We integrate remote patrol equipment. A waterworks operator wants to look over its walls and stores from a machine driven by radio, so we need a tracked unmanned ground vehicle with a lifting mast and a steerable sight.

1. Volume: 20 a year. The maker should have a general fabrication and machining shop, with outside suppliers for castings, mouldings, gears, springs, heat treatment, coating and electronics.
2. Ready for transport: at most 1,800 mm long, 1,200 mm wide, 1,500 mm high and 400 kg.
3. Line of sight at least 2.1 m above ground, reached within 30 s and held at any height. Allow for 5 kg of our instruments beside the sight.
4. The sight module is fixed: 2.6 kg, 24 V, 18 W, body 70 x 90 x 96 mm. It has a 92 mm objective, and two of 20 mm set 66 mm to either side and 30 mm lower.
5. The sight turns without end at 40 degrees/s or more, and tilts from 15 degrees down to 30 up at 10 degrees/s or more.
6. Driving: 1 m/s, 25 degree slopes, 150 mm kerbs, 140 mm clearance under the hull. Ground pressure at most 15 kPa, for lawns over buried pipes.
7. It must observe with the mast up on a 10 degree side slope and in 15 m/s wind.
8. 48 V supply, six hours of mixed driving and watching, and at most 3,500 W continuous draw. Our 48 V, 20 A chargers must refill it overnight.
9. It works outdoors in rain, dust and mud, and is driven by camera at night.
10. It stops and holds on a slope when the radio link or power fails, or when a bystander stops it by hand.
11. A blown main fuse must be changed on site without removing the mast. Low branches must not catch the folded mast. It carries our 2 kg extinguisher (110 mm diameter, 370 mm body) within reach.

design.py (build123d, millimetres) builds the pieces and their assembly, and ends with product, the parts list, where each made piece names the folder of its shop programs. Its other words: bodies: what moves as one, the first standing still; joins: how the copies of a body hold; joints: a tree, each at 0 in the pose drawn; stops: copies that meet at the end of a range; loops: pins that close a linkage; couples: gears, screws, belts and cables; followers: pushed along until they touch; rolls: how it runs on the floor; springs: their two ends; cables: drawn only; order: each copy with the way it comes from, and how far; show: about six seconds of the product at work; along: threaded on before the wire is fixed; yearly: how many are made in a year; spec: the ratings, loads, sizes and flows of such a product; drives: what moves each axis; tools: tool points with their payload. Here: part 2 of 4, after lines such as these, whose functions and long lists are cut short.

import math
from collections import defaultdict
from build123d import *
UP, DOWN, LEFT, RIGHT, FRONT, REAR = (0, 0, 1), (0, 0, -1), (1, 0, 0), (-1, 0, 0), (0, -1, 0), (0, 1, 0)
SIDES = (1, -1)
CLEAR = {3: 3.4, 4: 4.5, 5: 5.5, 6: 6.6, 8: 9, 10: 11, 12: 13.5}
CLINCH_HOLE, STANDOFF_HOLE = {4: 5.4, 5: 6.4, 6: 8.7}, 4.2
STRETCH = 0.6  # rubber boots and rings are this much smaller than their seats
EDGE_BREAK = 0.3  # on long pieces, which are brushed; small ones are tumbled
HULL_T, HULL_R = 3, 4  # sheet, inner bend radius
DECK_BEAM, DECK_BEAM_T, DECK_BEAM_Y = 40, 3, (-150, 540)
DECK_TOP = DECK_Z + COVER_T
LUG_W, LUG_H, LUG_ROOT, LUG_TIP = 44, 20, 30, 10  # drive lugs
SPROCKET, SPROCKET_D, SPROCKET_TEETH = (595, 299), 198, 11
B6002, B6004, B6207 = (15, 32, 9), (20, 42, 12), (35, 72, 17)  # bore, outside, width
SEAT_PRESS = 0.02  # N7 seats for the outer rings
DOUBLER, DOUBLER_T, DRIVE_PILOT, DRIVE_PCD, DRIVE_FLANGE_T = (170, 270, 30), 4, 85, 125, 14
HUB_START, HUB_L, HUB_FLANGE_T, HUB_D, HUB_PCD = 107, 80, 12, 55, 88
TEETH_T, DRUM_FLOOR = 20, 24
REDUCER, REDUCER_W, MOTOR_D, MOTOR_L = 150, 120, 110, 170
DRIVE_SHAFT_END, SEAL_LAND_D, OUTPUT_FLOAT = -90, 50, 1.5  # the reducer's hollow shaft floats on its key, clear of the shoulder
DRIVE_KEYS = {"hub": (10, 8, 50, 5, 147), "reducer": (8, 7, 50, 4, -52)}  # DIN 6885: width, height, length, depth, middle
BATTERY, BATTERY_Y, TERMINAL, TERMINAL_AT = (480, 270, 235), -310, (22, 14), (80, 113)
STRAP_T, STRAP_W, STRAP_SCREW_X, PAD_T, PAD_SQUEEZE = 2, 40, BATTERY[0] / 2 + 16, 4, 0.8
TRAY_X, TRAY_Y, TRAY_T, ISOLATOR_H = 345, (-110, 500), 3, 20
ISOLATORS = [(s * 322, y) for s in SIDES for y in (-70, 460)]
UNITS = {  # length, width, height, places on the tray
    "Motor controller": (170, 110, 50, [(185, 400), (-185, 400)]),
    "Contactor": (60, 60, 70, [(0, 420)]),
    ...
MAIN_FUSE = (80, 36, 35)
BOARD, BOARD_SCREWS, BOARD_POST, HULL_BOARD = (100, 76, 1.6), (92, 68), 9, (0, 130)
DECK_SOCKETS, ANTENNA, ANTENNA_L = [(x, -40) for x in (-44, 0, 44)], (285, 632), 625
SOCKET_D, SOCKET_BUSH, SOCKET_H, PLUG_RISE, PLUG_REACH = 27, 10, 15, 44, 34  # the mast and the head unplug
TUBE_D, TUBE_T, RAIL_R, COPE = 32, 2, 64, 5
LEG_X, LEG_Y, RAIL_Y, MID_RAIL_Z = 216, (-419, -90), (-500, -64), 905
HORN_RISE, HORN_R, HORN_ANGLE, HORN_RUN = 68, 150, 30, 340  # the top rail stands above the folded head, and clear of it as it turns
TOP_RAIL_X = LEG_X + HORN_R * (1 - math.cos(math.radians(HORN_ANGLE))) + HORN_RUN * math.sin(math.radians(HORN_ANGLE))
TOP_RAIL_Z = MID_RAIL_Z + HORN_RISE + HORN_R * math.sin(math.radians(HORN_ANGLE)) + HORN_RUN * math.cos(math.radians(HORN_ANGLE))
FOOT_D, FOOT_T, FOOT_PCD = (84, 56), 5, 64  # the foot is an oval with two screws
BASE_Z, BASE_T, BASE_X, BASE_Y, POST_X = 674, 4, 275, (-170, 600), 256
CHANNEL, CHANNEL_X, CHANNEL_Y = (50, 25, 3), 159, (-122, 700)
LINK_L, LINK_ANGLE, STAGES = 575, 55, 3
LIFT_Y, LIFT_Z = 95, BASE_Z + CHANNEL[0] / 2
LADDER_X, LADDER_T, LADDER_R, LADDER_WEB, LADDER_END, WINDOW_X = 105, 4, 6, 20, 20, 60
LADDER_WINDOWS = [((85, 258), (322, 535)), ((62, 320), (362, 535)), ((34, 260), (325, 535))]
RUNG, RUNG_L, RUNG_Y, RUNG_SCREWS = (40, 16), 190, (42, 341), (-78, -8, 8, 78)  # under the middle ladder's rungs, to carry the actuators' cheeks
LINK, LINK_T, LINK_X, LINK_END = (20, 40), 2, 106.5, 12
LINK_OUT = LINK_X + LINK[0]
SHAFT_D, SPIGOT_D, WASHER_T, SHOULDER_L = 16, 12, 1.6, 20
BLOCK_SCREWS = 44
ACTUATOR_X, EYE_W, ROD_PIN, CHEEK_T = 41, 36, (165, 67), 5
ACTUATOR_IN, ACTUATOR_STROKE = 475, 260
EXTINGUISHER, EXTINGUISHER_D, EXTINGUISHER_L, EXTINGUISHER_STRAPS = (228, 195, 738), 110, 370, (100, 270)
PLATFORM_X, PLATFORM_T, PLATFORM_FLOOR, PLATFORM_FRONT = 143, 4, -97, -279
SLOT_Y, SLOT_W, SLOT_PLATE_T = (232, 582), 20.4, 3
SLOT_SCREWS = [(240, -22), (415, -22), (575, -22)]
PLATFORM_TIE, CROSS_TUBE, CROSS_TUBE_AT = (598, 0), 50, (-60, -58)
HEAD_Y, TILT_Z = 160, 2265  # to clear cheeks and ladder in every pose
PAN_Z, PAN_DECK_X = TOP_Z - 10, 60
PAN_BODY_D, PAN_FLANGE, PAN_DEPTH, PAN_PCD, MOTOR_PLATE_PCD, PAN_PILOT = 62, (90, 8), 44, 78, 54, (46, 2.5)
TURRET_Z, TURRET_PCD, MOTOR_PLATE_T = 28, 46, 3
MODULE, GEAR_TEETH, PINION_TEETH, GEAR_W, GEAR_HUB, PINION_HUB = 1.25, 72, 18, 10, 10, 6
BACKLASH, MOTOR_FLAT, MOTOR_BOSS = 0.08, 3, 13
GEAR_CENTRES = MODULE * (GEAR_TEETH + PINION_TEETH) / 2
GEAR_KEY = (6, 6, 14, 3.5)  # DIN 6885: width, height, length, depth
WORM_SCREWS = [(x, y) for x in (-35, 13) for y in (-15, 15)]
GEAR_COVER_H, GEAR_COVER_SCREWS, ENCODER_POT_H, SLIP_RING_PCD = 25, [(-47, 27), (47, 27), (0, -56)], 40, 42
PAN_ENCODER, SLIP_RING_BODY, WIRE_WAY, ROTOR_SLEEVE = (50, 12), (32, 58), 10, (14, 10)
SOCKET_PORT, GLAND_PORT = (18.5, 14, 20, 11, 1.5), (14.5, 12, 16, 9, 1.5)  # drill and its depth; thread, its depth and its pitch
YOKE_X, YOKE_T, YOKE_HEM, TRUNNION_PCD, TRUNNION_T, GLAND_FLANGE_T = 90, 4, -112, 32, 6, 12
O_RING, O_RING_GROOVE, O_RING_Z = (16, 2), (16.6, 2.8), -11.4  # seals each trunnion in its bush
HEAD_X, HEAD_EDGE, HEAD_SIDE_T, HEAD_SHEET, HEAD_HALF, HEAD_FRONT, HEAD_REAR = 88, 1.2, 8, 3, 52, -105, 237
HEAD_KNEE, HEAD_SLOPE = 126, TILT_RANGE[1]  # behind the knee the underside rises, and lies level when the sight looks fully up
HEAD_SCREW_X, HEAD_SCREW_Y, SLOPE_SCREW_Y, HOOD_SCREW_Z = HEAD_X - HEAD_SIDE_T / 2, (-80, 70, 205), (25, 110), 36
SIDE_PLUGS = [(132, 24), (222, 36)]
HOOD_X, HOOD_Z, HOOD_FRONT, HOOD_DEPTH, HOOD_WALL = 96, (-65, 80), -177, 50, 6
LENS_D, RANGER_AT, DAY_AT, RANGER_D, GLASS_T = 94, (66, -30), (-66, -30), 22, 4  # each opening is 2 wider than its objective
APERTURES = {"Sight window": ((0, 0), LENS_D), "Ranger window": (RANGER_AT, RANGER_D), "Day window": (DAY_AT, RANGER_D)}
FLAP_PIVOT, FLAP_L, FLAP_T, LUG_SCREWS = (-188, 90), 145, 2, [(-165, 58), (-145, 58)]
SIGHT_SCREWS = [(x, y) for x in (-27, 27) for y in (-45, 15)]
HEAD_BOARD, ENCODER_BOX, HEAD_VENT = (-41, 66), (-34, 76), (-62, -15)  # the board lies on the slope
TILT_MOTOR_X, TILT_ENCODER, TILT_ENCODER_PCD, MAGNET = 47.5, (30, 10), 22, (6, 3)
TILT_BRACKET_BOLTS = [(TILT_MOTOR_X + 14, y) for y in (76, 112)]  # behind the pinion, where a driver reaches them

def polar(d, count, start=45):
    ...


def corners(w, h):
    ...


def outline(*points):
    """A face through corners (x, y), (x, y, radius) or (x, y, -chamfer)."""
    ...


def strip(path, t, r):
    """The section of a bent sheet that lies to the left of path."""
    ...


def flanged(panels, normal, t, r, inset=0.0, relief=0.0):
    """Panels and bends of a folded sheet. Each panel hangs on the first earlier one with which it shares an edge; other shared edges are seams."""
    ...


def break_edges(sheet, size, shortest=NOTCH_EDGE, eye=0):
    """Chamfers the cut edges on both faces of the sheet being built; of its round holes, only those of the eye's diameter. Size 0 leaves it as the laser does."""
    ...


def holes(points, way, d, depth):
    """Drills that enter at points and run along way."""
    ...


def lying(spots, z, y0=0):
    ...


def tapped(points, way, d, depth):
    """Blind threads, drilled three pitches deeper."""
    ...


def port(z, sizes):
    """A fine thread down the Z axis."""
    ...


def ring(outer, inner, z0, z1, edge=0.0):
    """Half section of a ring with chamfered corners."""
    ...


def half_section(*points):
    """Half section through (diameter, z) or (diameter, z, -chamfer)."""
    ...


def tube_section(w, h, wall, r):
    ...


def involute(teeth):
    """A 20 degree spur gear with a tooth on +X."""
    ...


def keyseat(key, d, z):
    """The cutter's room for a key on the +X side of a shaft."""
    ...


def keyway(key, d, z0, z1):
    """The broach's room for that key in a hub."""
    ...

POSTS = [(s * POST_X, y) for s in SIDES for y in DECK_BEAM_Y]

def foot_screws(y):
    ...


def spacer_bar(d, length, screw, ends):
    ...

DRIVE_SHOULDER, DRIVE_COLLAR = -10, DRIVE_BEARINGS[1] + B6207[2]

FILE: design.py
def make_sprocket_hub():
    with BuildPart() as hub:
        revolve(half_section((35, 0, -1), (108, 0, -0.5), (108, HUB_FLANGE_T, -0.5), (HUB_D - 0.05, HUB_FLANGE_T), (HUB_D - 0.05, HUB_L, -1), (35, HUB_L, -0.5)), Axis.Z)
        add(keyway(DRIVE_KEYS["hub"], 35, 0, HUB_L), mode=Mode.SUBTRACT)
        with Locations(*polar(HUB_PCD, 4)):
            Hole(5)  # M10
    return hub.part


def make_shaft_end_cap():
    with BuildPart() as cap:
        revolve(ring(52, CLEAR[12], 0, 6, 0.5), Axis.Z)
    return cap.part


def make_sprocket_drum():
    """Carries the track beside its lugs."""
    back = LUG_W / 2 + 4 - TEETH_T / 2
    with BuildPart() as drum:
        revolve(half_section(
            (HUB_D, 0, -0.5), (116, 0), (140, back), (SPROCKET_D, back, -2), (SPROCKET_D, back + 28, -2), (SPROCKET_D - 12, back + 28, -1), (SPROCKET_D - 20, DRUM_FLOOR), (HUB_D, DRUM_FLOOR, -1)), Axis.Z)
        with Locations(*polar(HUB_PCD, 4)):
            Hole(CLEAR[10] / 2)
    return drum.part


def make_sprocket():
    r = SPROCKET_D / 2
    flank = [(r + 2, LUG_ROOT / 2 - 1), (r - 14, LUG_ROOT / 2 - 1.5, 18), (r - LUG_H - 2, LUG_TIP / 2 + 1, 4)]  # hollowed for the path of a lug's tip as it rolls in and out
    with BuildPart() as sprocket:
        with BuildSketch():
            Circle(r - 0.2)
            with PolarLocations(0, SPROCKET_TEETH):
                add(outline(*flank, *[(p[0], -p[1], *p[2:]) for p in flank[::-1]]), mode=Mode.SUBTRACT)
            Circle(HUB_D / 2 + 0.2, mode=Mode.SUBTRACT)
            with Locations(*polar(HUB_PCD, 4)):
                Circle(CLEAR[10] / 2, mode=Mode.SUBTRACT)
        extrude(amount=TEETH_T / 2, both=True)
    return sprocket.part


# The gear motor lies about its output axis Z, with the motor along -X; both faces of the reducer are flanges.
MOTOR_START, BRAKE_L, ENCODER_L = REDUCER / 2, 45, 28
REDUCER_BOLTS = [(x, y, s * REDUCER_W / 2) for s in SIDES for x, y in polar(DRIVE_PCD, 4)]


def make_drive_reducer():
    with BuildPart() as case:
        with BuildSketch():
            RectangleRounded(REDUCER, REDUCER, 16)
        extrude(amount=REDUCER_W / 2, both=True)
        Cylinder(52, REDUCER_W - 30, mode=Mode.SUBTRACT)
        Hole(22.55)
        for s in SIDES:
            add(holes([(0, 0, s * REDUCER_W / 2)], (0, 0, -s), DRIVE_PILOT, 6) + holes([p for p in REDUCER_BOLTS if p[2] * s > 0], (0, 0, -s), 10, 20), mode=Mode.SUBTRACT)
        add(holes([(0, 0, 0)], RIGHT, 26, REDUCER), mode=Mode.SUBTRACT)
    return case.part


def make_reducer_output():
    end = REDUCER_W / 2 + HULL_T + DRIVE_SHOULDER - OUTPUT_FLOAT
    with BuildPart() as output:
        revolve(half_section(
            (30, -end, -0.5), (45, -end), (45, -44.8), (56, -44.8), (56, -36), (45, -36), (45, 14), (70, 14), (98, 26), (98, 44.8), (45, 44.8), (45, end), (30, end, -0.5)), Axis.Z)  # hollow shaft, bearing collar and crown wheel
        add(keyway(DRIVE_KEYS["reducer"], 30, -end, end), mode=Mode.SUBTRACT)
    return output.part


def make_drive_motor():
    with BuildPart() as stator:
        revolve(half_section((20.1, 0), (MOTOR_D + 6, 0), (MOTOR_D + 6, 14), (MOTOR_D, 14), (MOTOR_D, MOTOR_L, -3), (20.1, MOTOR_L), (20.1, MOTOR_L - 16), (65, MOTOR_L - 16), (65, 16), (20.1, 16)), Axis.Z)
        with Locations((0, MOTOR_D / 2 + 8, MOTOR_L - 45)):
            Box(50, 30, 50)  # terminal box
    return stator.part


def make_drive_rotor():
    end = MOTOR_L + BRAKE_L + 12
    with BuildPart() as rotor:
        revolve(half_section((0, 23.5 - MOTOR_START), (14, 23.5 - MOTOR_START), (24, -30), (20, -30), (20, 16.2), (64, 22), (64, MOTOR_L - 22), (20, MOTOR_L - 16.2), (20, end), (0, end)), Axis.Z)
    return rotor.part


def make_drive_brake():
    with BuildPart() as brake:
        revolve(ring(98, 20.4, MOTOR_L, MOTOR_L + BRAKE_L, 1), Axis.Z)
    return brake.part


def make_drive_encoder():
    start = MOTOR_L + BRAKE_L
    with BuildPart() as encoder:
        revolve(half_section((20.4, start), (58, start), (58, start + ENCODER_L, -3), (0, start + ENCODER_L), (0, start + 14), (20.4, start + 14)), Axis.Z)
    return encoder.part


# ---------------------------------------------------------------- battery and electronics


def make_battery():
    w, length, h = BATTERY
    with BuildPart() as battery:
        with BuildSketch():
            RectangleRounded(w, length, 10)
        extrude(amount=h)
        fillet(battery.faces().sort_by(Axis.Z)[-1].edges(), 5)
        add(holes([(s * TERMINAL_AT[0], TERMINAL_AT[1], h) for s in SIDES], UP, *TERMINAL))
    return battery.part


def make_terminal_boot():
    d, h = TERMINAL
    with BuildPart() as boot:
        revolve(half_section((d - STRETCH, 0), (d + 6, 0), (d + 6, h + 6, 3), (d - 2, h + 12), (d - 5, h + 12), (d - STRETCH, h + 4)), Axis.Z)
    return boot.part


def make_battery_strap():
    x, top, end = BATTERY[0] / 2 + 1, BATTERY[2] + PAD_T - PAD_SQUEEZE, STRAP_SCREW_X + 12
    with BuildPart() as strap:
        extrude(Plane.XZ * strip([(-end, 0), (-x, 0), (-x, top), (x, top), (x, 0), (end, 0)], STRAP_T, STRAP_T), STRAP_W / 2, both=True)
        add(holes([(s * STRAP_SCREW_X, 0, 0) for s in SIDES], UP, CLEAR[6], STRAP_T), mode=Mode.SUBTRACT)
    return strap.part


def make_battery_pad():
    with BuildPart() as pad:
        with BuildSketch():
            RectangleRounded(BATTERY[0] - 30, STRAP_W, 4)
        extrude(amount=PAD_T)
    return pad.part


def unit_screws(length, width, place=(0, 0)):
    spots = corners(length + 14, width - 20) if width > 80 else [(s * (length + 14) / 2, 0) for s in SIDES]
    return [(place[0] + x, place[1] + y) for x, y in spots]


def board_posts(place, turned=False):
    return [(place[0] + x, place[1] + y) for x, y in corners(*(BOARD_SCREWS[::-1] if turned else BOARD_SCREWS))]


TRAY_SCREWS = [p for length, width, _, places in UNITS.values() for place in places for p in unit_screws(length, width, place)]


def make_electronics_tray(edge=EDGE_BREAK):
    with BuildPart() as tray:
        extrude(Plane.YZ * strip([(TRAY_Y[0], 20), (TRAY_Y[0], -TRAY_T), (TRAY_Y[1], -TRAY_T), (TRAY_Y[1], 20)], TRAY_T, TRAY_T), TRAY_X, both=True)
        for spots, d in ((TRAY_SCREWS, CLINCH_HOLE[5]), (ISOLATORS, 8), (board_posts(HULL_BOARD), STANDOFF_HOLE)):
            add(holes([(x, y, 0) for x, y in spots], DOWN, d, TRAY_T), mode=Mode.SUBTRACT)
        with BuildSketch():  # cable ways to the battery and the motors
            with Locations((0, 240), (200, 290), (-200, 290)):
                SlotOverall(130, 44)
            with Locations((0, -20)):
                RectangleRounded(200, 110, 20)
        extrude(amount=-TRAY_T, mode=Mode.SUBTRACT)
        break_edges(tray, edge)
    return tray.part


def cased_unit(length, width, height, fins=0):
    """A bought box on a foot plate, with its sockets to the front."""
    with BuildPart() as unit:
        with BuildSketch():
            RectangleRounded(length + 28, width, 4)
            with Locations(*unit_screws(length, width)):
                Circle(3, mode=Mode.SUBTRACT)
        extrude(amount=3)
        with BuildSketch():
            RectangleRounded(length, width, 4)
        extrude(amount=height)
        if fins:
            with Locations((0, 0, height)), GridLocations(length / (fins + 1), 0, fins, 1):
                Box(length / (2 * fins + 2), width, 16, mode=Mode.SUBTRACT)
        add(holes([(s * length / 4, -width / 2, 14) for s in SIDES], FRONT, 16, 8))
    return unit.part


def make_motor_controller():
    return cased_unit(*UNITS["Motor controller"][:3], fins=9)


def make_contactor():
    return cased_unit(*UNITS["Contactor"][:3])


def make_main_fuse():
    return cased_unit(*MAIN_FUSE)


def make_precharger():
    return cased_unit(*UNITS["Precharger"][:3])


def make_converter_24_v():
    return cased_unit(*UNITS["Converter 24 V"][:3], fins=9)


def make_converter_12_v():
    return cased_unit(*UNITS["Converter 12 V"][:3], fins=6)


def make_computer():
    return cased_unit(*UNITS["Computer"][:3], fins=11)


def make_radio():
    return cased_unit(*UNITS["Radio"][:3])


def make_axis_board():
    with BuildPart() as board:
        with BuildSketch():
            Rectangle(*BOARD[:2])
            with Locations(*corners(*BOARD_SCREWS)):
                Circle(1.6, mode=Mode.SUBTRACT)
        extrude(amount=BOARD[2])
    return board.part


def hexagon_nut(d, across, h):
    with BuildPart() as nut:
        with BuildSketch():
            RegularPolygon(across / 2, 6, major_radius=False)
            Circle(d / 2, mode=Mode.SUBTRACT)
        extrude(amount=h)
    return nut.part


def make_stop_button():
    with BuildPart() as button:
        revolve(half_section((0, -40), (21, -40), (21, -13), (22, -13), (22, 0), (29.5, 0), (29.5, 11, 1.2), (18, 11), (18, 20), (40, 20, 1.5), (40, 39, 9), (0, 39)), Axis.Z)
    return button.part


def make_panel_fuse():
    with BuildPart() as holder:
        revolve(half_section((0, -45), (18, -45), (18, -13), (22, -13), (22, 0), (30, 0), (30, 3), (25, 3), (25, 16, 2), (0, 16)), Axis.Z)
    return holder.part


def make_isolator_switch():
    with BuildPart() as switch:
        revolve(half_section((0, -45), (21, -45), (21, -13), (22, -13), (22, 0), (46, 0), (46, 10, 3), (0, 10)), Axis.Z)
        with Locations((0, 0, 18)):
            Box(12, 44, 18)  # key handle
    return switch.part


def make_charge_socket():
    with BuildPart() as socket:
        revolve(half_section((0, -30), (22, -30), (22, -13), (24, -13), (24, 0), (36, 0), (36, 4), (30, 4), (30, 20, 2), (0, 20)), Axis.Z)  # with its cap on
    return socket.part


def make_vent():
    with BuildPart() as vent:
        revolve(half_section((6, -10), (12, -10), (12, 0), (18, 0), (18, 7, 2), (0, 7), (0, 4), (6, 4)), Axis.Z)
    return vent.part


def make_cable_socket():
    with BuildPart() as socket:
        revolve(half_section((0, -SOCKET_BUSH), (20, -SOCKET_BUSH), (20, 0), (SOCKET_D, 0), (SOCKET_D, 3), (22, 3), (22, SOCKET_H), (0, SOCKET_H)), Axis.Z)
    return socket.part


def make_cable_plug():
    """An elbow with its coupling nut; the cable leaves along +X."""
    with BuildPart() as elbow:
        revolve(half_section((22, 5), (SOCKET_D, 5, -1), (SOCKET_D, 24, -1), (22, 24), (22, PLUG_RISE + 11, 4), (0, PLUG_RISE + 11), (0, SOCKET_H), (22, SOCKET_H)), Axis.Z)
        add(holes([(0, 0, PLUG_RISE)], LEFT, 16, PLUG_REACH))
    return elbow.part


def make_cable_gland():
    """M16 x 1.5."""
    with BuildPart() as gland:
        revolve(half_section((8, -8), (16, -8), (16, 0), (15.2, 0), (15.2, 5.5), (21.2, 5.5), (21.2, 25, 5), (8, 25)), Axis.Z)
        add(hexagon_nut(14, 19, 3.5))
    return gland.part


def make_antenna():
    with BuildPart() as antenna:
        revolve(half_section(
            (0, -16), (16, -16), (16, 0), (26, 0), (26, 22, -3), (17, 22), (17, 60), (22, 60, -2), (22, 105, -2), (18, 105), (21, ANTENNA_L, 4), (0, ANTENNA_L)), Axis.Z)
    return antenna.part


# ---------------------------------------------------------------- guard

HORN_PATH = HORN_RISE, HORN_R * math.tan(math.radians(HORN_ANGLE / 2)), HORN_RUN


def bent_tube(points, r):
    with BuildPart() as tube:
        with BuildLine() as path:
            FilletPolyline(*points, radius=r)
        with BuildSketch(Plane(points[0], z_dir=Vector(points[1]) - Vector(points[0]))):
            Circle(TUBE_D / 2)
            Circle(TUBE_D / 2 - TUBE_T, mode=Mode.SUBTRACT)
        sweep(path=path.line)
    return tube.part


def rail(x):
    return bent_tube([(x, RAIL_Y[1], 0), (x, RAIL_Y[0], 0), (-x, RAIL_Y[0], 0), (-x, RAIL_Y[1], 0)], RAIL_R)


def make_top_rail():
    return rail(TOP_RAIL_X)


def make_mid_rail():
    return rail(LEG_X)


def make_guard_horn():
    """Rises from the mid rail and leans out to the top rail; both ends are notched."""
    knee, top = Vector(0, 0, HORN_PATH[0] + HORN_PATH[1]), Vector(TOP_RAIL_X - LEG_X, 0, TOP_RAIL_Z - MID_RAIL_Z)
    with BuildPart() as horn:
        add(bent_tube([(0, 0, COPE), knee, top - (top - knee).normalized() * COPE], HORN_R))
        add(holes([(0, -TUBE_D, 0), top - Vector(0, TUBE_D, 0)], REAR, TUBE_D, 2 * TUBE_D), mode=Mode.SUBTRACT)
    return horn.part


def guard_post(floor):
    top = MID_RAIL_Z - floor - FOOT_T
    with BuildPart() as post:
        revolve(ring(TUBE_D, TUBE_D - 2 * TUBE_T, 0, top - COPE), Axis.Z)
        add(holes([(0, -TUBE_D, top)], REAR, TUBE_D, 2 * TUBE_D), mode=Mode.SUBTRACT)
    return post.part


def make_front_guard_post():
    return guard_post(DECK_TOP)


def make_rear_guard_post():
    return guard_post(BASE_Z)


def make_guard_foot():
    with BuildPart() as foot:
        with BuildSketch():
            SlotOverall(*FOOT_D)
            with Locations(*polar(FOOT_PCD, 2, 0)):
                Circle(4, mode=Mode.SUBTRACT)
            Circle(4, mode=Mode.SUBTRACT)  # vent
        extrude(amount=FOOT_T)
    return foot.part


def make_tube_plug():
    with BuildPart() as plug:  # its ribs, 1 mm over the bore, are drawn as pressed in
        revolve(half_section((0, 0), (24, 0), (24, -12), (TUBE_D - 2 * TUBE_T + 0.1, -12, -0.8), (TUBE_D - 2 * TUBE_T + 0.1, 0), (TUBE_D, 0), (TUBE_D, 4, 2), (0, 4)), Axis.Z)
    return plug.part


# The extinguisher lies along Z from its bottom, with Y up.
EXTINGUISHER_LIFT = EXTINGUISHER[2] - BASE_Z
EXTINGUISHER_SCREWS = [(26, -14), (26, EXTINGUISHER_L + 14)]


def make_extinguisher():
    with BuildPart() as bottle:
        revolve(half_section((0, 0), (EXTINGUISHER_D, 0, 42), (EXTINGUISHER_D, EXTINGUISHER_L, 40), (0, EXTINGUISHER_L)), Axis.Z)
    return bottle.part


def make_extinguisher_valve():
    with BuildPart() as valve:
        revolve(half_section((0, 0), (30, 0), (30, 18), (24, 18), (24, 62, -3), (0, 62)), Axis.Z)
        extrude(Plane.YZ * strip([(0, 60), (0, 84), (42, 118)], 4, 4), 10, both=True)  # lever
        extrude(Plane.YZ * strip([(8, 40), (34, 44), (58, 70)], 4, 4), 10, both=True)  # handle
        add(holes([(0, 0, 38)], RIGHT, 26, 26) + holes([(0, 0, 38)], FRONT, 14, 38))  # gauge and nozzle
    return valve.part


def make_extinguisher_bracket():
    with BuildPart() as bracket:
        with Locations((10, 1.5 - EXTINGUISHER_LIFT, EXTINGUISHER_L / 2)):
            Box(52, 3, EXTINGUISHER_L + 52)
        for z in EXTINGUISHER_STRAPS:
            with BuildSketch(Plane.XY.offset(z)):
                Circle(EXTINGUISHER_D / 2 + 2)
                with Locations((0, 8 - EXTINGUISHER_LIFT)):
                    Rectangle(32, 16)
                with Locations((-EXTINGUISHER_D / 2 - 3, 0)):
                    Rectangle(8, 34)  # toggle catch
                Circle(EXTINGUISHER_D / 2, mode=Mode.SUBTRACT)
            extrude(amount=10, both=True)
        add(holes([(x, -EXTINGUISHER_LIFT, z) for x, z in EXTINGUISHER_SCREWS], REAR, CLEAR[6], 3), mode=Mode.SUBTRACT)
    return bracket.part


# ---------------------------------------------------------------- lift

BLOCK_BOLTS = [(s * (LINK_X + LINK[0] / 2), LIFT_Y + u * BLOCK_SCREWS / 2) for s in SIDES for u in SIDES]
EXTINGUISHER_BOLTS = [(EXTINGUISHER[0] - x, EXTINGUISHER[1] + z) for x, z in EXTINGUISHER_SCREWS]


def make_lift_base(edge=EDGE_BREAK):
    """A plate with its four edges folded down; its top is z = 0."""
    x, (front, rear), z = BASE_X - BASE_T, (BASE_Y[0] + BASE_T, BASE_Y[1] - BASE_T), -BASE_T
    nose, side = (238, front, z), [(x, DECK_BEAM_Y[0] + 26, z), (x, DECK_BEAM_Y[1] - 26, z)]
    half = [nose, (x, front, z), *side, (x, rear, z), (nose[0], rear, z)]
    flip = lambda points: [(-u, v, w) for u, v, w in points]
    skirt = lambda fold, depth: [*fold, *[(u, v, -depth) for u, v, _ in fold[::-1]]]
    panels = [half + flip(half[::-1]), skirt(half[:1] + flip(half[:1]), 35), skirt(half[-1:] + flip(half[-1:]), 35), skirt(side, 24), skirt(flip(side), 24)]
    with BuildPart() as base:
        add(flanged(panels, UP, BASE_T, BASE_T, relief=BASE_T))
        for spots, d in ((POSTS, CLEAR[10]), (foot_screws(LEG_Y[1]) + EXTINGUISHER_BOLTS, CLINCH_HOLE[6]), (BLOCK_BOLTS, CLEAR[8])):
            add(holes([(u, v, 0) for u, v in spots], DOWN, d, BASE_T), mode=Mode.SUBTRACT)
        add(holes([(-116, BASE_Y[0], -24)], REAR, 14, BASE_T), mode=Mode.SUBTRACT)
        with BuildSketch():  # drains the well
            with Locations((0, 350)):
                RectangleRounded(170, 380, 30)
            with Locations(DECK_SOCKETS[1]):  # cable way
                SlotOverall(160, 76)
        extrude(amount=-BASE_T, mode=Mode.SUBTRACT)
        break_edges(base, edge)
    return base.part


def make_base_post():
    with BuildPart() as post:
        revolve(ring(26, CLEAR[10], 0, BASE_Z - BASE_T - DECK_TOP, 0.5), Axis.Z)
    return post.part


def make_roller_channel():
    """Its back lies on y = 0, its flanges point to +Y."""
    w, h, t = CHANNEL
    with BuildPart() as channel:
        extrude(outline((-w / 2, 0), (w / 2, 0), (w / 2, h), (w / 2 - t, h), (w / 2 - t, t), (t - w / 2, t), (t - w / 2, h), (-w / 2, h)), CHANNEL_Y[1] - CHANNEL_Y[0], UP)
        chamfer(channel.faces().filter_by(Plane.XY).edges(), EDGE_BREAK)
    return channel.part


def make_base_cross_tube():
    with BuildPart() as tube:
        extrude(Plane.YZ * tube_section(*LINK, LINK_T, LINK_T), CHANNEL_X, both=True)
        chamfer(tube.faces().filter_by(Plane.YZ).edges(), EDGE_BREAK)
    return tube.part


def make_pivot_block():
    foot = BASE_Z - LIFT_Z
    with BuildPart() as block:
        extrude(outline((-32, foot), (32, foot), (32, 0, 6), (14, 15, 8), (-14, 15, 8), (-32, 0, 6)), LINK[0], UP)
        Hole(SPIGOT_D / 2)
        add(tapped([(s * BLOCK_SCREWS / 2, foot, LINK[0] / 2) for s in SIDES], REAR, 8, 19), mode=Mode.SUBTRACT)
    return block.part


def ladder(windows, edge, slots=(), screws=()):
    """The inner arms of a stage: one channel along Y with two windows in its web."""
    low, end = -LADDER_WEB - 2, LINK_L + LADDER_END
    with BuildPart() as frame:
        extrude(Plane.XZ.offset(LADDER_END) * strip([(LADDER_X, low), (LADDER_X, LADDER_WEB), (-LADDER_X, LADDER_WEB), (-LADDER_X, low)], LADDER_T, LADDER_R), LINK_L + 2 * LADDER_END, REAR)
        extrude(Plane.YZ * outline((-LADDER_END, 2 * LADDER_WEB), (-LADDER_END, low, 20), (end, low, 20), (end, 2 * LADDER_WEB)), 2 * LADDER_X, both=True, mode=Mode.INTERSECT)
        with BuildSketch(Plane.XY.offset(LADDER_WEB)):
            for start, stop in windows:
                with Locations((0, (start + stop) / 2)):
                    RectangleRounded(2 * WINDOW_X, stop - start, 14)
            with Locations(*[(x, y) for y in (sum(windows[0][1:] + windows[1][:1]) / 2, LINK_L - 14) for x in (-9, 9)]):
                Circle(3, mode=Mode.ADD)  # for cable ties
            for spot in slots:
                with Locations(spot):
                    RectangleRounded(28, 12, 3)
            for spot in screws:
                with Locations(spot):
                    Circle(CLEAR[6] / 2)
        extrude(amount=-LADDER_T, mode=Mode.SUBTRACT)
        add(holes([(-LADDER_X, y, 0) for y in (0, LINK_L / 2, LINK_L)], LEFT, SHAFT_D + 2, 2 * LADDER_X), mode=Mode.SUBTRACT)  # H7 for the bushes
        break_edges(frame, edge)
    return frame.part


def make_lower_ladder(edge=EDGE_BREAK):
    return ladder(LADDER_WINDOWS[0], edge, slots=[(x, 273) for x in (-40, 0, 40)])


def make_middle_ladder(edge=EDGE_BREAK):
    return ladder(LADDER_WINDOWS[1], edge, screws=[(x, RUNG_Y[0]) for x in RUNG_SCREWS])


def make_upper_ladder(edge=EDGE_BREAK):
    return ladder(LADDER_WINDOWS[2], edge)


def make_rung_bar():
    """Takes the cheeks' pull across the lower rung to the ladder's flanges; its top is z = 0."""
    with BuildPart() as bar:
        Box(RUNG_L, *RUNG, align=(Align.CENTER, Align.CENTER, Align.MAX))
        with Locations(*[(x, 0) for x in RUNG_SCREWS]):
            Hole(3)  # M6
    return bar.part


def make_rung_tube():
    """Does the same under the middle rung."""
    with BuildPart() as tube:
        extrude(Plane.YZ * tube_section(*LINK[::-1], LINK_T, LINK_T), RUNG_L / 2, both=True)
    return tube.part


def make_outer_arm():
    with BuildPart() as arm:
        extrude(Plane.XZ.offset(LINK_END) * tube_section(*LINK, LINK_T, LINK_T), LINK_L + 2 * LINK_END, REAR)
        chamfer(arm.faces().filter_by(Plane.XZ).edges(), EDGE_BREAK)
        add(holes([(-LINK[0] / 2, y, 0) for y in (0, LINK_L / 2, LINK_L)], LEFT, SPIGOT_D, LINK[0]), mode=Mode.SUBTRACT)
    return arm.part


def make_cross_shaft():
    side = [(SPIGOT_D - 0.04, LINK_OUT - 0.3, -0.5), (SPIGOT_D - 0.04, LINK_X), (SHAFT_D - 0.04, LINK_X, -0.4)]
    with BuildPart() as shaft:
        revolve(half_section((0, side[0][1]), *side, *[(p[0], -p[1], *p[2:]) for p in side[::-1]], (0, -side[0][1])), Axis.Z)
        for s in SIDES:
            add(tapped([(0, 0, s * side[0][1])], (0, 0, -s), 8, 17), mode=Mode.SUBTRACT)
    return shaft.part


def make_stub_shaft():
    """The middle stage has no shaft through its centre, where the actuators pass as it folds."""
    end = LINK[0] - 0.3
    with BuildPart() as stub:
        revolve(half_section((0, -14), (SHAFT_D - 0.04, -14, -0.8), (SHAFT_D - 0.04, 0, -0.4), (SPIGOT_D - 0.04, 0), (SPIGOT_D - 0.04, end, -0.5), (0, end)), Axis.Z)
        add(tapped([(0, 0, end)], DOWN, 8, 17), mode=Mode.SUBTRACT)
    return stub.part


def plain_ring(outer, inner, length):
    with BuildPart() as sleeve:
        revolve(ring(outer, inner, 0, length, 0.5), Axis.Z)
    return sleeve.part


def make_shaft_collar():
    return plain_ring(24, SPIGOT_D, LINK[0])


def make_eye_spacer():
    return plain_ring(22, SHAFT_D + 0.3, 2 * ACTUATOR_X - EYE_W - 0.4)


def make_base_roller():
    return plain_ring(CHANNEL[0] - 2 * CHANNEL[2] - 0.5, 10.1, SHOULDER_L - 0.4)


def flanged_sleeve(body):
    with BuildPart() as sleeve:
        revolve(half_section((10.1, 0, -0.4), (20, 0, -0.8), (20, body), (28, body), (28, SHOULDER_L - 0.4, -0.3), (10.1, SHOULDER_L - 0.4, -0.3)), Axis.Z)
    return sleeve.part


SLEEVE_X = LINK_OUT + WASHER_T + 0.2


def make_top_roller():
    return flanged_sleeve(PLATFORM_X + SLOT_PLATE_T + 0.3 - SLEEVE_X)


def make_platform_bush():
    return flanged_sleeve(PLATFORM_X + 0.2 - SLEEVE_X)


def actuator_cheek(*tail, edge=0):
    """Lies in XY as the middle ladder is seen from the left, and stands on its web."""
    y, z = ROD_PIN
    with BuildPart() as cheek:
        extrude(outline((10, LADDER_WEB), *tail, (y + 14, z + 30, 18), (10, LADDER_WEB + 8, 4)), CHEEK_T, UP)
        with Locations(ROD_PIN):
            Hole(SHAFT_D / 2)
        break_edges(cheek, edge)
    return cheek.part


def make_inner_cheek():
    return actuator_cheek((ROD_PIN[0] + 45, LADDER_WEB))


def make_outer_cheek(edge=EDGE_BREAK):
    """Bridges the window from the rung bar to the rung tube, and bears the rod pin; the inner cheeks only guide the eyes."""
    end = RUNG_Y[1] + RUNG[0] / 2
    return actuator_cheek((end, LADDER_WEB), (end, LADDER_WEB + 8, 4), (ROD_PIN[0] + 40, LADDER_WEB + 26, 20), edge=edge)


ROD_PIN_X = ACTUATOR_X + EYE_W / 2 + 1 + CHEEK_T + 0.2


def make_rod_pin():
    d = SHAFT_D - 0.04
    side = [(d, ROD_PIN_X + 4, -0.8), (d, ROD_PIN_X + 1.1), (15.2, ROD_PIN_X + 1.1), (15.2, ROD_PIN_X), (d, ROD_PIN_X)]
    with BuildPart() as pin:
        revolve(half_section((0, side[0][1]), *side, *[(p[0], -p[1], *p[2:]) for p in side[::-1]], (0, -side[0][1])), Axis.Z)
    return pin.part


def make_lift_actuator():
    """Rear eye at the origin with its pin along X, the rod toward +Z, the motor at +Y."""
    with BuildPart() as housing:
        with BuildSketch(Plane.XY.offset(16)):
            with Locations((0, 19)):
                SlotCenterToCenter(38, 42, rotation=90)
        extrude(amount=32)  # gearbox
        with Locations((0, 0, 8)):
            Box(EYE_W, 28, 16)
        add(holes([(-EYE_W / 2, 0, 0)], LEFT, 28, EYE_W) + holes([(0, 0, 48)], UP, 33, ACTUATOR_IN - 93) + holes([(0, 38, 48)], UP, 38, 85))
        add(holes([(-EYE_W / 2, 0, 0)], LEFT, SHAFT_D + 0.1, EYE_W) + holes([(0, 0, 50)], UP, 20.2, ACTUATOR_IN), mode=Mode.SUBTRACT)
    return housing.part


def make_actuator_rod():
    with BuildPart() as rod:
        add(holes([(0, 0, 54)], UP, 20, ACTUATOR_IN - 54) + holes([(-EYE_W / 2, 0, ACTUATOR_IN)], LEFT, 28, EYE_W))
        add(holes([(-EYE_W / 2, 0, ACTUATOR_IN)], LEFT, SHAFT_D + 0.1, EYE_W), mode=Mode.SUBTRACT)
    return rod.part


def make_platform(edge=EDGE_BREAK):
    """A floor in front and two long cheeks, about the front pivot."""
    x, floor, front = PLATFORM_X - PLATFORM_T, PLATFORM_FLOOR + PLATFORM_T, PLATFORM_FRONT
    fold = [(front, floor), (-95, floor)]
    cheek = [*fold, (-40, floor), (-5, -112), (290, -120), (610, -34), (610, 22), (170, 22), (-22, 26), (-255, -24), (front, -45)]
    with BuildPart() as platform:
        add(flanged([[(x, *fold[0]), (x, *fold[1]), (-x, *fold[1]), (-x, *fold[0])], *[[(s * x, *p) for p in cheek] for s in SIDES]], DOWN, PLATFORM_T, PLATFORM_T, relief=PLATFORM_T))
        with BuildSketch(Plane.YZ):
            with Locations((sum(SLOT_Y) / 2, 0)):
                SlotOverall(SLOT_Y[1] - SLOT_Y[0] + 2, SLOT_W + 2)
            with Locations((-78, -21), (60, -42), (198, -50), (335, -60)):
                SlotOverall(100, 22)
            with Locations((-140, -58), (-15, -76)):
                SlotOverall(40, 22, rotation=90)
            with Locations(PLATFORM_TIE):
                Circle(CLEAR[6] / 2)
            with Locations(*SLOT_SCREWS):
                Circle(CLINCH_HOLE[5] / 2)
            Circle(10.05)
        extrude(amount=PLATFORM_X, both=True, mode=Mode.SUBTRACT)
        with BuildSketch(Plane.XY.offset(PLATFORM_FLOOR)):
            with Locations(*[(u, v) for u in (-58, 58) for v in (front + 45, front + 125)]):
                RectangleRounded(96, 44, 14)
        extrude(amount=PLATFORM_T, mode=Mode.SUBTRACT)
        break_edges(platform, edge)
    return platform.part


def make_slot_plate(edge=EDGE_BREAK):
    with BuildPart() as plate:
        with BuildSketch():
            add(outline((SLOT_Y[0] - 22, -32, 6), (SLOT_Y[1] + 8, -32, 6), (SLOT_Y[1] + 8, 22, 6), (SLOT_Y[0] - 22, 22, 6)))
            with Locations((sum(SLOT_Y) / 2, 0)):
                SlotOverall(SLOT_Y[1] - SLOT_Y[0], SLOT_W, mode=Mode.SUBTRACT)
            with Locations(*SLOT_SCREWS):
                Circle(CLEAR[5] / 2, mode=Mode.SUBTRACT)
        extrude(amount=SLOT_PLATE_T)
        break_edges(plate, edge)
    return plate.part


def make_platform_tie():
    return spacer_bar(12, 2 * (PLATFORM_X - PLATFORM_T), 6, 2)


def make_platform_cross_tube():
    with BuildPart() as tube:
        extrude(Plane.YZ * tube_section(CROSS_TUBE, CROSS_TUBE, 3, 3), PLATFORM_X - PLATFORM_T, both=True)
    return tube.part


# ---------------------------------------------------------------- pan drive, about the pan axis on the pan deck

PAN_PLATE_Z = -PAN_DEPTH - MOTOR_PLATE_T
PAN_MOTOR_SCREWS = [(x, GEAR_CENTRES - y) for x, y in WORM_SCREWS]


def make_pan_deck():
    x, front = PAN_DECK_X - PLATFORM_T, LIFT_Y + CROSS_TUBE_AT[0] + CROSS_TUBE / 2 - HEAD_Y
    fold = [(front, -PLATFORM_T), (46, -PLATFORM_T)]
    web = [*fold, (46, -10), (10, -44), (front, -68)]
    with BuildPart() as deck:
        add(flanged([[(x, *fold[0]), (x, *fold[1]), (-x, *fold[1]), (-x, *fold[0])], *[[(s * x, *p) for p in web] for s in SIDES]], UP, PLATFORM_T, PLATFORM_T, relief=1))
        add(holes([(0, 0, 0)], DOWN, PAN_BODY_D + 0.5, PLATFORM_T) + holes([(u, v, 0) for u, v in polar(PAN_PCD, 4)], DOWN, CLINCH_HOLE[5], PLATFORM_T), mode=Mode.SUBTRACT)
    return deck.part


def make_pan_housing():
    """Its pilot centres the motor plate."""
    (flange, top), d, w, pilot, foot = PAN_FLANGE, B6004[1] - SEAT_PRESS, B6004[2], PAN_PILOT[0] - 0.04, -PAN_DEPTH - PAN_PILOT[1]
    with BuildPart() as housing:
        revolve(half_section(
            (d, foot, -0.5), (pilot, foot, -0.5), (pilot, -PAN_DEPTH), (PAN_BODY_D, -PAN_DEPTH, -0.8), (PAN_BODY_D, 0), (flange, 0, -0.5), (flange, top, -0.5),
            (d, top, -0.5), (d, top - w), (d - 6, top - w), (d - 6, w - PAN_DEPTH), (d, w - PAN_DEPTH)), Axis.Z)
        with Locations(*polar(PAN_PCD, 4)):
            Hole(CLEAR[5] / 2)
        add(tapped([(x, y, -PAN_DEPTH) for x, y in polar(MOTOR_PLATE_PCD, 4)], UP, 4, 10), mode=Mode.SUBTRACT)
    return housing.part


PAN_CLIP_Z = -PAN_DEPTH - GEAR_HUB - GEAR_W
PAN_ENCODER_Z = PAN_PLATE_Z - ENCODER_POT_H + 3
PAN_SHAFT_END = PAN_ENCODER_Z + 1

def make_pan_shaft():
    end, top = PAN_SHAFT_END, PAN_FLANGE[1]
    with BuildPart() as shaft:
        revolve(half_section(
            (WIRE_WAY, end), (19.99, end, -0.8), (19.99, PAN_CLIP_Z - 1.3), (19, PAN_CLIP_Z - 1.3), (19, PAN_CLIP_Z), (19.99, PAN_CLIP_Z), (19.99, top - 14), (20.01, top - 13), (20.01, top),
            (26, top), (26, top + 4), (62, top + 4, -0.5), (62, TURRET_Z, -0.5), (WIRE_WAY, TURRET_Z)), Axis.Z)
        add(keyseat(GEAR_KEY, 20, PAN_CLIP_Z + 10), mode=Mode.SUBTRACT)
        add(port(TURRET_Z, SOCKET_PORT), mode=Mode.SUBTRACT)
        add(holes([(0, 0, end)], UP, *ROTOR_SLEEVE), mode=Mode.SUBTRACT)
        with Locations(*polar(TURRET_PCD, 4)):
            Hole(3)  # M6
    return shaft.part


def make_gear():
    """The pan and the tilt wheel; its hub's face lies on z = 0."""
    with BuildPart() as gear:
        extrude(Plane.XY.offset(GEAR_HUB) * involute(GEAR_TEETH), GEAR_W, UP)
        revolve(half_section((20, 0), (26.5, 0), (26.5, 1), (36, 1, -0.5), (36, GEAR_HUB), (20, GEAR_HUB)), Axis.Z)
        Hole(10)
        add(keyway(GEAR_KEY, 20, 0, GEAR_HUB + GEAR_W), mode=Mode.SUBTRACT)
    return gear.part


def make_pinion():
    with BuildPart() as pinion:
        extrude(Plane.XY.offset(PINION_HUB) * involute(PINION_TEETH), GEAR_W, UP)
        revolve(ring(18, 0, 0, PINION_HUB), Axis.Z)
        with BuildSketch():  # for the motor's 8 mm D shaft
            Circle(4)
            with Locations((MOTOR_FLAT + 0.03, 0)):
                Rectangle(4, 8, align=(Align.MIN, Align.CENTER), mode=Mode.SUBTRACT)
        extrude(amount=PINION_HUB + GEAR_W, mode=Mode.SUBTRACT)
        add(holes([(0, 0, PINION_HUB / 2)], LEFT, 3, 10), mode=Mode.SUBTRACT)  # M3 set screw
    return pinion.part


def make_pan_motor_plate():
    """Its two bores, for the housing's pilot and the motor's boss, set the gears' centres."""
    with BuildPart() as plate:
        with BuildSketch():
            add(outline((-14, -64, 8), (14, -64, 8), (55, -24, 20), (55, GEAR_CENTRES + 22, 8), (-55, GEAR_CENTRES + 22, 8), (-55, -24, 20)))
            Circle(PAN_PILOT[0] / 2, mode=Mode.SUBTRACT)
            with Locations((0, GEAR_CENTRES)):
                Circle(MOTOR_BOSS / 2 + 0.025, mode=Mode.SUBTRACT)
            with Locations(*polar(MOTOR_PLATE_PCD, 4), *PAN_MOTOR_SCREWS):
                Circle(CLEAR[4] / 2, mode=Mode.SUBTRACT)
            with Locations(*GEAR_COVER_SCREWS):
                Circle(CLINCH_HOLE[4] / 2, mode=Mode.SUBTRACT)
        extrude(amount=MOTOR_PLATE_T)
    return plate.part


def make_gear_cover():
    """Hangs under the motor plate, whose underside is z = 0."""
    with BuildPart() as cover:
        with BuildSketch():
            Circle(50)
            with Locations((0, GEAR_CENTRES - 7)):
                RectangleRounded(92, 58, 10)
            with Locations(*GEAR_COVER_SCREWS):
                Circle(7.5)
        extrude(amount=-GEAR_COVER_H)
        with BuildSketch():
            Circle(47.8)
            with Locations((0, GEAR_CENTRES - 7)):
                RectangleRounded(87, 53.6, 8)
            with Locations(*GEAR_COVER_SCREWS):
                Circle(6, mode=Mode.SUBTRACT)
        extrude(amount=3 - GEAR_COVER_H, mode=Mode.SUBTRACT)
        add(holes([(0, 0, -GEAR_COVER_H)], DOWN, PAN_ENCODER[0] + 7, ENCODER_POT_H - GEAR_COVER_H))  # pot for the encoder
        add(holes([(0, 0, 0)], DOWN, PAN_ENCODER[0] + 2.4, ENCODER_POT_H - 3) + holes([(0, 0, 8 - ENCODER_POT_H)], REAR, 6, PAN_ENCODER[0]), mode=Mode.SUBTRACT)
        for spots, d in ((GEAR_COVER_SCREWS, CLEAR[4]), ([(0, 0)], 16), (polar(SLIP_RING_PCD, 2, 0), CLEAR[4])):  # the encoder centres itself on the shaft, and the slip ring with it
            add(holes([(x, y, 0) for x, y in spots], DOWN, d, ENCODER_POT_H), mode=Mode.SUBTRACT)
    return cover.part


def make_pan_encoder():
    d, h = PAN_ENCODER
    with BuildPart() as case:
        revolve(ring(d, 28.2, 0, h, 0.5), Axis.Z)
        add(holes(lying(polar(SLIP_RING_PCD, 2, 0), 0), UP, 3, 8), mode=Mode.SUBTRACT)
    return case.part


HUB_SCREW_AT = (0, 14, PAN_ENCODER[1] + 3)


def make_pan_encoder_hub():
    with BuildPart() as hub:
        revolve(ring(2 * HUB_SCREW_AT[1], 20, 1, PAN_ENCODER[1] + 6, 0.3), Axis.Z)
        add(holes([HUB_SCREW_AT], FRONT, 3, 6), mode=Mode.SUBTRACT)
    return hub.part


def make_slip_ring():
    d, length = SLIP_RING_BODY
    with BuildPart() as stator:
        revolve(half_section((WIRE_WAY + 0.2, 0), (50, 0), (50, -3), (d, -3), (d, -length, -1), (0, -length), (0, 8 - length), (WIRE_WAY + 0.2, 8 - length)), Axis.Z)
        with Locations(*polar(SLIP_RING_PCD, 2, 0)):
            Hole(1.6)
    return stator.part


def make_slip_ring_rotor():
    with BuildPart() as rotor:
        revolve(ring(WIRE_WAY, 0, 8.2 - SLIP_RING_BODY[1], ROTOR_SLEEVE[1] + 4, 0.3), Axis.Z)
    return rotor.part


def make_rotor_sleeve():
    """Turns the slip ring's rotor, lets it float, and pulls off by hand."""
    with BuildPart() as sleeve:
        revolve(ring(ROTOR_SLEEVE[0] + STRETCH / 2, WIRE_WAY - STRETCH / 2, 0, ROTOR_SLEEVE[1]), Axis.Z)
    return sleeve.part


def make_worm_gear_motor():
    """Mounting face on z = 0, the shaft toward +Z, the motor and its encoder at -X."""
    with BuildPart() as case:
        with BuildSketch():
            with Locations((-11, 0)):
                RectangleRounded(58, 40, 3)
        extrude(amount=-33)
        add(holes([(0, 0, 0)], UP, MOTOR_BOSS, 2) + holes([(-40, 0, -16.5)], RIGHT, 31.5, 52) + holes([(-92, 0, -16.5)], RIGHT, 28, 10))
        add(holes([(0, 0, 2)], DOWN, 8.1, 31) + holes([(x, y, 0) for x, y in WORM_SCREWS], DOWN, 4, 7), mode=Mode.SUBTRACT)
    return case.part


def make_worm_motor_shaft():
    with BuildPart() as shaft:
        revolve(ring(7.98, 0, -28.8, 20, 0.4), Axis.Z)
        with Locations((MOTOR_FLAT + 4, 0, 12)):
            Box(8, 8, 16, mode=Mode.SUBTRACT)  # flat
    return shaft.part


# ---------------------------------------------------------------- head, about the tilt axis

YOKE_FLOOR = PAN_Z + TURRET_Z + YOKE_T - TILT_Z
HEAD_BOTTOM = -HEAD_HALF - HEAD_SHEET
TILT_GEAR_X = HEAD_X - 10.5
TILT_MOTOR_SCREWS = [(GEAR_CENTRES - x, y) for x, y in WORM_SCREWS]
HEAD_TAIL_Z = (HEAD_REAR - HEAD_KNEE) * math.tan(math.radians(HEAD_SLOPE)) - HEAD_HALF
SLOPE = Pos(0, HEAD_KNEE, -HEAD_HALF) * Rot(HEAD_SLOPE, 0, 0)  # the inner face of the floor's slope
YOKE_BUSH_Z = -96  # below the way by which the head's floor slides in


def make_yoke(edge=EDGE_BREAK):
    fold, brace = [(-36, YOKE_FLOOR), (36, YOKE_FLOOR)], [(221, -86), (36, 14)]
    cheek = [*fold, (36, YOKE_HEM), (221, YOKE_HEM), *brace, (6, 30), (-92, 30), (-92, -42), (-52, YOKE_HEM), (-36, YOKE_HEM)]  # its top stays under the brake's ram
    panels = [[(YOKE_X, *fold[0]), (YOKE_X, *fold[1]), (-YOKE_X, *fold[1]), (-YOKE_X, *fold[0])], *[[(s * YOKE_X, *p) for p in cheek] for s in SIDES]]
    lips = [[(s * YOKE_X, *brace[0]), (s * YOKE_X, *brace[1]), (s * (YOKE_X + 18), *brace[1]), (s * (YOKE_X + 18), *brace[0])] for s in SIDES]
    with BuildPart() as yoke:
        add(flanged(panels + lips, DOWN, YOKE_T, YOKE_T, relief=YOKE_T))
        with BuildSketch(Plane.YZ):
            Circle(10.1)
            with Locations(*polar(TRUNNION_PCD, 4)):
                Circle(2)  # M4
            for y, z0, z1 in ((-78, -44, 20), (-56, -80, 20), (-34, -96, 20), (34, -96, -6), (56, -96, -18), (78, -96, -30), (100, -96, -42), (122, -96, -54)):
                with Locations((y, (z0 + z1) / 2)):
                    SlotOverall(z1 - z0, 10, rotation=90)
        extrude(amount=YOKE_X + YOKE_T, both=True, mode=Mode.SUBTRACT)
        add(holes([(x, y, YOKE_FLOOR) for x, y in polar(TURRET_PCD, 4)], DOWN, CLEAR[6], YOKE_T) + holes([(0, 0, YOKE_FLOOR)], DOWN, SOCKET_D + 1, YOKE_T), mode=Mode.SUBTRACT)
        add(holes([(-YOKE_X, 0, YOKE_BUSH_Z)], RIGHT, 12.1, YOKE_T), mode=Mode.SUBTRACT)  # cable way
        break_edges(yoke, edge)
    return yoke.part


TRUNNION_X = YOKE_X + YOKE_T
TILT_CLIP_Z = TILT_GEAR_X - GEAR_HUB - GEAR_W - TRUNNION_X
TILT_END_Z = TILT_CLIP_Z - 4


def recess(d, root, z0, z1):
    return [(d, z0), (root, z0), (root, z1), (d, z1)]


def trunnion(end, bore, flange, clip=()):
    seal = recess(19.96, O_RING_GROOVE[0], O_RING_Z - O_RING_GROOVE[1] / 2, O_RING_Z + O_RING_GROOVE[1] / 2)
    with BuildPart() as pin:
        revolve(half_section((bore, end, -1 if bore else 0), (19.96, end, -0.8), *clip, *seal, (19.96, 0), (42, 0), (42, flange, -0.8), (bore, flange)), Axis.Z)
        with Locations(*polar(TRUNNION_PCD, 4)):
            Hole(CLEAR[4] / 2)
    return pin.part


def make_gear_trunnion():
    """Solid; its inner end holds the tilt encoder's magnet."""
    blank = trunnion(TILT_END_Z, 0, TRUNNION_T, recess(19.96, 19, TILT_CLIP_Z - 1.3, TILT_CLIP_Z))
    with BuildPart() as pin:
        add(blank)
        add([keyseat(GEAR_KEY, 20, TILT_CLIP_Z + 10), *holes([(0, 0, TILT_END_Z)], UP, MAGNET[0] + 0.1, MAGNET[1])], mode=Mode.SUBTRACT)
    return pin.part


def make_cable_trunnion():
    blank = trunnion(-18, WIRE_WAY, GLAND_FLANGE_T)
    with BuildPart() as pin:
        add(blank)
        add(port(GLAND_FLANGE_T, GLAND_PORT), mode=Mode.SUBTRACT)
    return pin.part


def make_head_side():
    """Lies in XY as seen from the left."""
    rise = math.radians(HEAD_SLOPE)
    with BuildPart() as side:
        extrude(outline((HEAD_FRONT, -HEAD_HALF), (HEAD_KNEE, -HEAD_HALF, HEAD_SHEET), (HEAD_REAR, HEAD_TAIL_Z, HEAD_SHEET), (HEAD_REAR, HEAD_HALF), (HEAD_FRONT, HEAD_HALF)), HEAD_SIDE_T / 2, both=True)
        Hole(23 / 2)  # H7 for the trunnion's bush
        with Locations(*SIDE_PLUGS):
            Hole(3)  # M6
        add(tapped([(y, HEAD_HALF, 0) for y in HEAD_SCREW_Y], FRONT, 4, 9) + tapped([(y, -HEAD_HALF, 0) for y in HEAD_SCREW_Y[:2]], REAR, 4, 9), mode=Mode.SUBTRACT)
        add(tapped([(HEAD_KNEE + run * math.cos(rise), run * math.sin(rise) - HEAD_HALF, 0) for run in SLOPE_SCREW_Y], (-math.sin(rise), math.cos(rise), 0), 4, 9), mode=Mode.SUBTRACT)
        add(tapped([(HEAD_FRONT, s * HOOD_SCREW_Z, 0) for s in SIDES], LEFT, 4, 10), mode=Mode.SUBTRACT)
    return side.part


HEAD_BOLTS, FLOOR_BOLTS, SLOPE_BOLTS = ([(s * HEAD_SCREW_X, y) for s in SIDES for y in row] for row in (HEAD_SCREW_Y, HEAD_SCREW_Y[:2], SLOPE_SCREW_Y))
ENCODER_BOX_SIZE = (50, 44, 60)
ENCODER_BOX_FEET = [(ENCODER_BOX[0] + y, ENCODER_BOX[1] + x) for x, y in unit_screws(*ENCODER_BOX_SIZE[:2])]


def make_head_lid(edge=EDGE_BREAK):
    with BuildPart() as lid:
        with BuildSketch(Plane.XY.offset(HEAD_HALF)):
            with Locations((0, (HEAD_FRONT + HEAD_REAR + HEAD_SHEET) / 2)):
                Rectangle(2 * (HEAD_X + HEAD_EDGE), HEAD_REAR + HEAD_SHEET - HEAD_FRONT)
            with Locations(*HEAD_BOLTS):
                Circle(CLEAR[4] / 2, mode=Mode.SUBTRACT)
        extrude(amount=HEAD_SHEET)
        break_edges(lid, edge)
    return lid.part


def make_head_floor(edge=EDGE_BREAK):
    """Floor, slope and back in one sheet."""
    with BuildPart() as floor:
        extrude(Plane.YZ * strip([(HEAD_REAR, HEAD_HALF), (HEAD_REAR, HEAD_TAIL_Z), (HEAD_KNEE, -HEAD_HALF), (HEAD_FRONT, -HEAD_HALF)], HEAD_SHEET, HEAD_SHEET), HEAD_X + HEAD_EDGE, both=True)
        for spots, d in ((FLOOR_BOLTS + SIGHT_SCREWS, CLEAR[4]), (TILT_BRACKET_BOLTS, CLINCH_HOLE[4]), (ENCODER_BOX_FEET, CLEAR[5]), ([HEAD_VENT], 12.3)):
            add(holes(lying(spots, -HEAD_HALF), DOWN, d, HEAD_SHEET), mode=Mode.SUBTRACT)
        for spots, d in ((SLOPE_BOLTS, CLEAR[4]), (board_posts(HEAD_BOARD, True), STANDOFF_HOLE)):
            add(holes([(SLOPE * Pos(x, y)).position for x, y in spots], -Plane(SLOPE).z_dir, d, HEAD_SHEET), mode=Mode.SUBTRACT)
        break_edges(floor, edge)
    return floor.part


HOOD_L = HEAD_FRONT - HOOD_FRONT
HOOD_BOLTS = corners(2 * HEAD_SCREW_X, 2 * HOOD_SCREW_Z)


def make_hood():
    """Its back lies on z = 0; it looks along +Z, with Y up."""
    middle, height = sum(HOOD_Z) / 2, HOOD_Z[1] - HOOD_Z[0]
    with BuildPart() as hood:
        with BuildSketch():
            with Locations((0, middle)):
                RectangleRounded(2 * HOOD_X, height, 6)
        extrude(amount=HOOD_L)
        with BuildSketch(Plane.XY.offset(HOOD_L)):
            with Locations((0, middle)):
                RectangleRounded(2 * (HOOD_X - HOOD_WALL), height - 2 * HOOD_WALL, 11)
        extrude(amount=-HOOD_DEPTH, mode=Mode.SUBTRACT)
        for spot, d in APERTURES.values():
            add(holes([(*spot, 0)], UP, d, HOOD_L) + holes([(*spot, 0)], UP, d + 7, GLASS_T + 8), mode=Mode.SUBTRACT)
        add(holes([(x, y, 0) for x, y in HOOD_BOLTS], UP, CLEAR[4], HOOD_L - HOOD_DEPTH), mode=Mode.SUBTRACT)
        for s in SIDES:
            add(holes([(s * HOOD_X, z, HEAD_FRONT - y) for y, z in LUG_SCREWS], (-s, 0, 0), 4, HOOD_WALL), mode=Mode.SUBTRACT)
    return hood.part


def glass_disc(d):
    with BuildPart() as glass:
        revolve(ring(d + 6, 0, 0, GLASS_T, 0.4), Axis.Z)
    return glass.part


def make_sight_window():
    return glass_disc(LENS_D)


def make_ranger_window():
    return glass_disc(RANGER_D)


def make_day_window():
    return glass_disc(RANGER_D)


def make_flap_lug():
    (y, z), (first, last) = FLAP_PIVOT, LUG_SCREWS
    with BuildPart() as lug:
        with BuildSketch():
            add(outline((y - 10, z + 9, 8), (y - 10, z - 9, 8), (first[0] - 7, first[1] - 8, 6), (last[0] + 8, last[1] - 8, 6), (last[0] + 8, last[1] + 8, 6), (y + 7, z + 9, 8)))
            with Locations(FLAP_PIVOT):
                Circle(CLEAR[5] / 2, mode=Mode.SUBTRACT)
            with Locations(*LUG_SCREWS):
                Circle(CLEAR[4] / 2, mode=Mode.SUBTRACT)
        extrude(amount=3)
    return lug.part


FLAP_X = HOOD_X - 1


def make_flap():
    """Open, about its pivot; it closes the hood's mouth."""
    x, z = FLAP_X - FLAP_T, FLAP_T - 10
    fold = [(7, z), (-FLAP_L, z)]
    edge = [*fold, (-FLAP_L, z + 9), (-30, z + 9), (-8, 7), (7, 7)]
    with BuildPart() as flap:
        add(flanged([[(x, *fold[0]), (x, *fold[1]), (-x, *fold[1]), (-x, *fold[0])], *[[(s * x, *p) for p in edge] for s in SIDES]], DOWN, FLAP_T, FLAP_T, relief=1))
        add(holes([(-FLAP_X, 0, 0)], LEFT, 5.1, 2 * FLAP_X), mode=Mode.SUBTRACT)
    return flap.part


def make_sight():
    """The thermal channel behind the large objective, with the laser rangefinder and the day camera on either side."""
    with BuildPart() as sight:
        with Locations((0, -15, -4)):
            Box(70, 90, 2 * HEAD_HALF - 8)
        add(holes([(0, -60, 0)], FRONT, LENS_D - 2, -60 - HEAD_FRONT + 5) + holes([(x, -52, z) for x, z in (RANGER_AT, DAY_AT)], FRONT, RANGER_D - 2, -52 - HEAD_FRONT + 5))
        with Locations((0, -58, RANGER_AT[1])):
            Box(RANGER_AT[0] - DAY_AT[0] + 12, 12, 20)
        add(holes([(x, y, -HEAD_HALF) for x, y in SIGHT_SCREWS], UP, 4, 9), mode=Mode.SUBTRACT)
    return sight.part


def make_tilt_encoder():
    """Mounting face on z = 0; its nose looks along +Z at the magnet."""
    d, h = TILT_ENCODER
    with BuildPart() as case:
        revolve(half_section((0, -h), (d, -h, -1), (d, 0), (12, 0), (12, MOTOR_PLATE_T + 1.5, -0.5), (0, MOTOR_PLATE_T + 1.5)), Axis.Z)
        add(holes(lying(polar(TILT_ENCODER_PCD, 2, 0), 0), DOWN, 3, 7), mode=Mode.SUBTRACT)
    return case.part


def make_encoder_magnet():
    with BuildPart() as magnet:
        revolve(ring(MAGNET[0], 0, 0, MAGNET[1]), Axis.Z)
    return magnet.part


def make_video_encoder():
    return cased_unit(*ENCODER_BOX_SIZE)


def make_tilt_motor_bracket():
    """Its tongue carries the encoder on the tilt axis."""
    rear, heel, nose = TILT_BRACKET_BOLTS[1][1] + 8, 46, -TILT_ENCODER[0] / 2 - 3
    with BuildPart() as bracket:
        extrude(Plane.XZ.offset(-rear) * strip([(TILT_MOTOR_X, 24), (TILT_MOTOR_X, -HEAD_HALF), (TILT_MOTOR_X + 22, -HEAD_HALF)], MOTOR_PLATE_T, MOTOR_PLATE_T), rear - nose, FRONT)
        extrude(Plane.YZ * outline((nose, 24, 6), (nose, nose, 6), (heel - 10, nose), (heel, nose - 10), (heel, -HEAD_HALF), (rear, -HEAD_HALF), (rear, 24)), HEAD_X, LEFT, mode=Mode.INTERSECT)
        for spots, d in ((TILT_MOTOR_SCREWS, CLEAR[4]), ([(GEAR_CENTRES, 0)], MOTOR_BOSS + 0.3), ([(0, 0)], 12.3), (polar(TILT_ENCODER_PCD, 2, 0), CLEAR[3])):
            add(holes([(TILT_MOTOR_X, y, z) for y, z in spots], LEFT, d, MOTOR_PLATE_T), mode=Mode.SUBTRACT)
        with BuildSketch(Plane.XY.offset(-HEAD_HALF)):  # these slots set the gears' backlash
            with Locations(*TILT_BRACKET_BOLTS):
                SlotCenterToCenter(2, CLEAR[4], rotation=90)
        extrude(amount=MOTOR_PLATE_T, mode=Mode.SUBTRACT)
    return bracket.part


# ---------------------------------------------------------------- standard parts

CAP = {3: (5.5, 2.5), 4: (7, 3), 5: (8.5, 4), 6: (10, 5), 8: (13, 6), 10: (16, 8), 12: (18, 10)}  # ISO 4762: head, key
BUTTON = {3: (5.7, 1.65, 2), 4: (7.6, 2.2, 2.5), 5: (9.5, 2.75, 3), 6: (10.5, 3.3, 4), 8: (14, 4.4, 5), 10: (17.5, 5.5, 6)}  # ISO 7380: head, height, key
HEXAGON = {5: (8, 3.5), 10: (16, 6.4)}  # ISO 4017: across flats, height
LOCK_NUTS = {5: (8, 4.7, 6.2), 10: (16, 8.4, 11.4)}  # ISO 7040: across flats, hexagon's height, height


def socket_screw(section, top, key, depth):
    with BuildPart() as screw:
        revolve(half_section(*section), Axis.Z)
        with BuildSketch(Plane.XY.offset(top)):
            RegularPolygon(key / 2, 6, major_radius=False)
        extrude(amount=-depth, mode=Mode.SUBTRACT)
    return screw.part


def shank(d, length):
    return (0, -length), (d, -length, -min(0.12 * d, 0.6)), (d, 0)


def make_cap_screw(d, length):
    head, key = CAP[d]
    return socket_screw([*shank(d, length), (head, 0), (head, d, -d / 10), (0, d)], d, key, 0.55 * d)
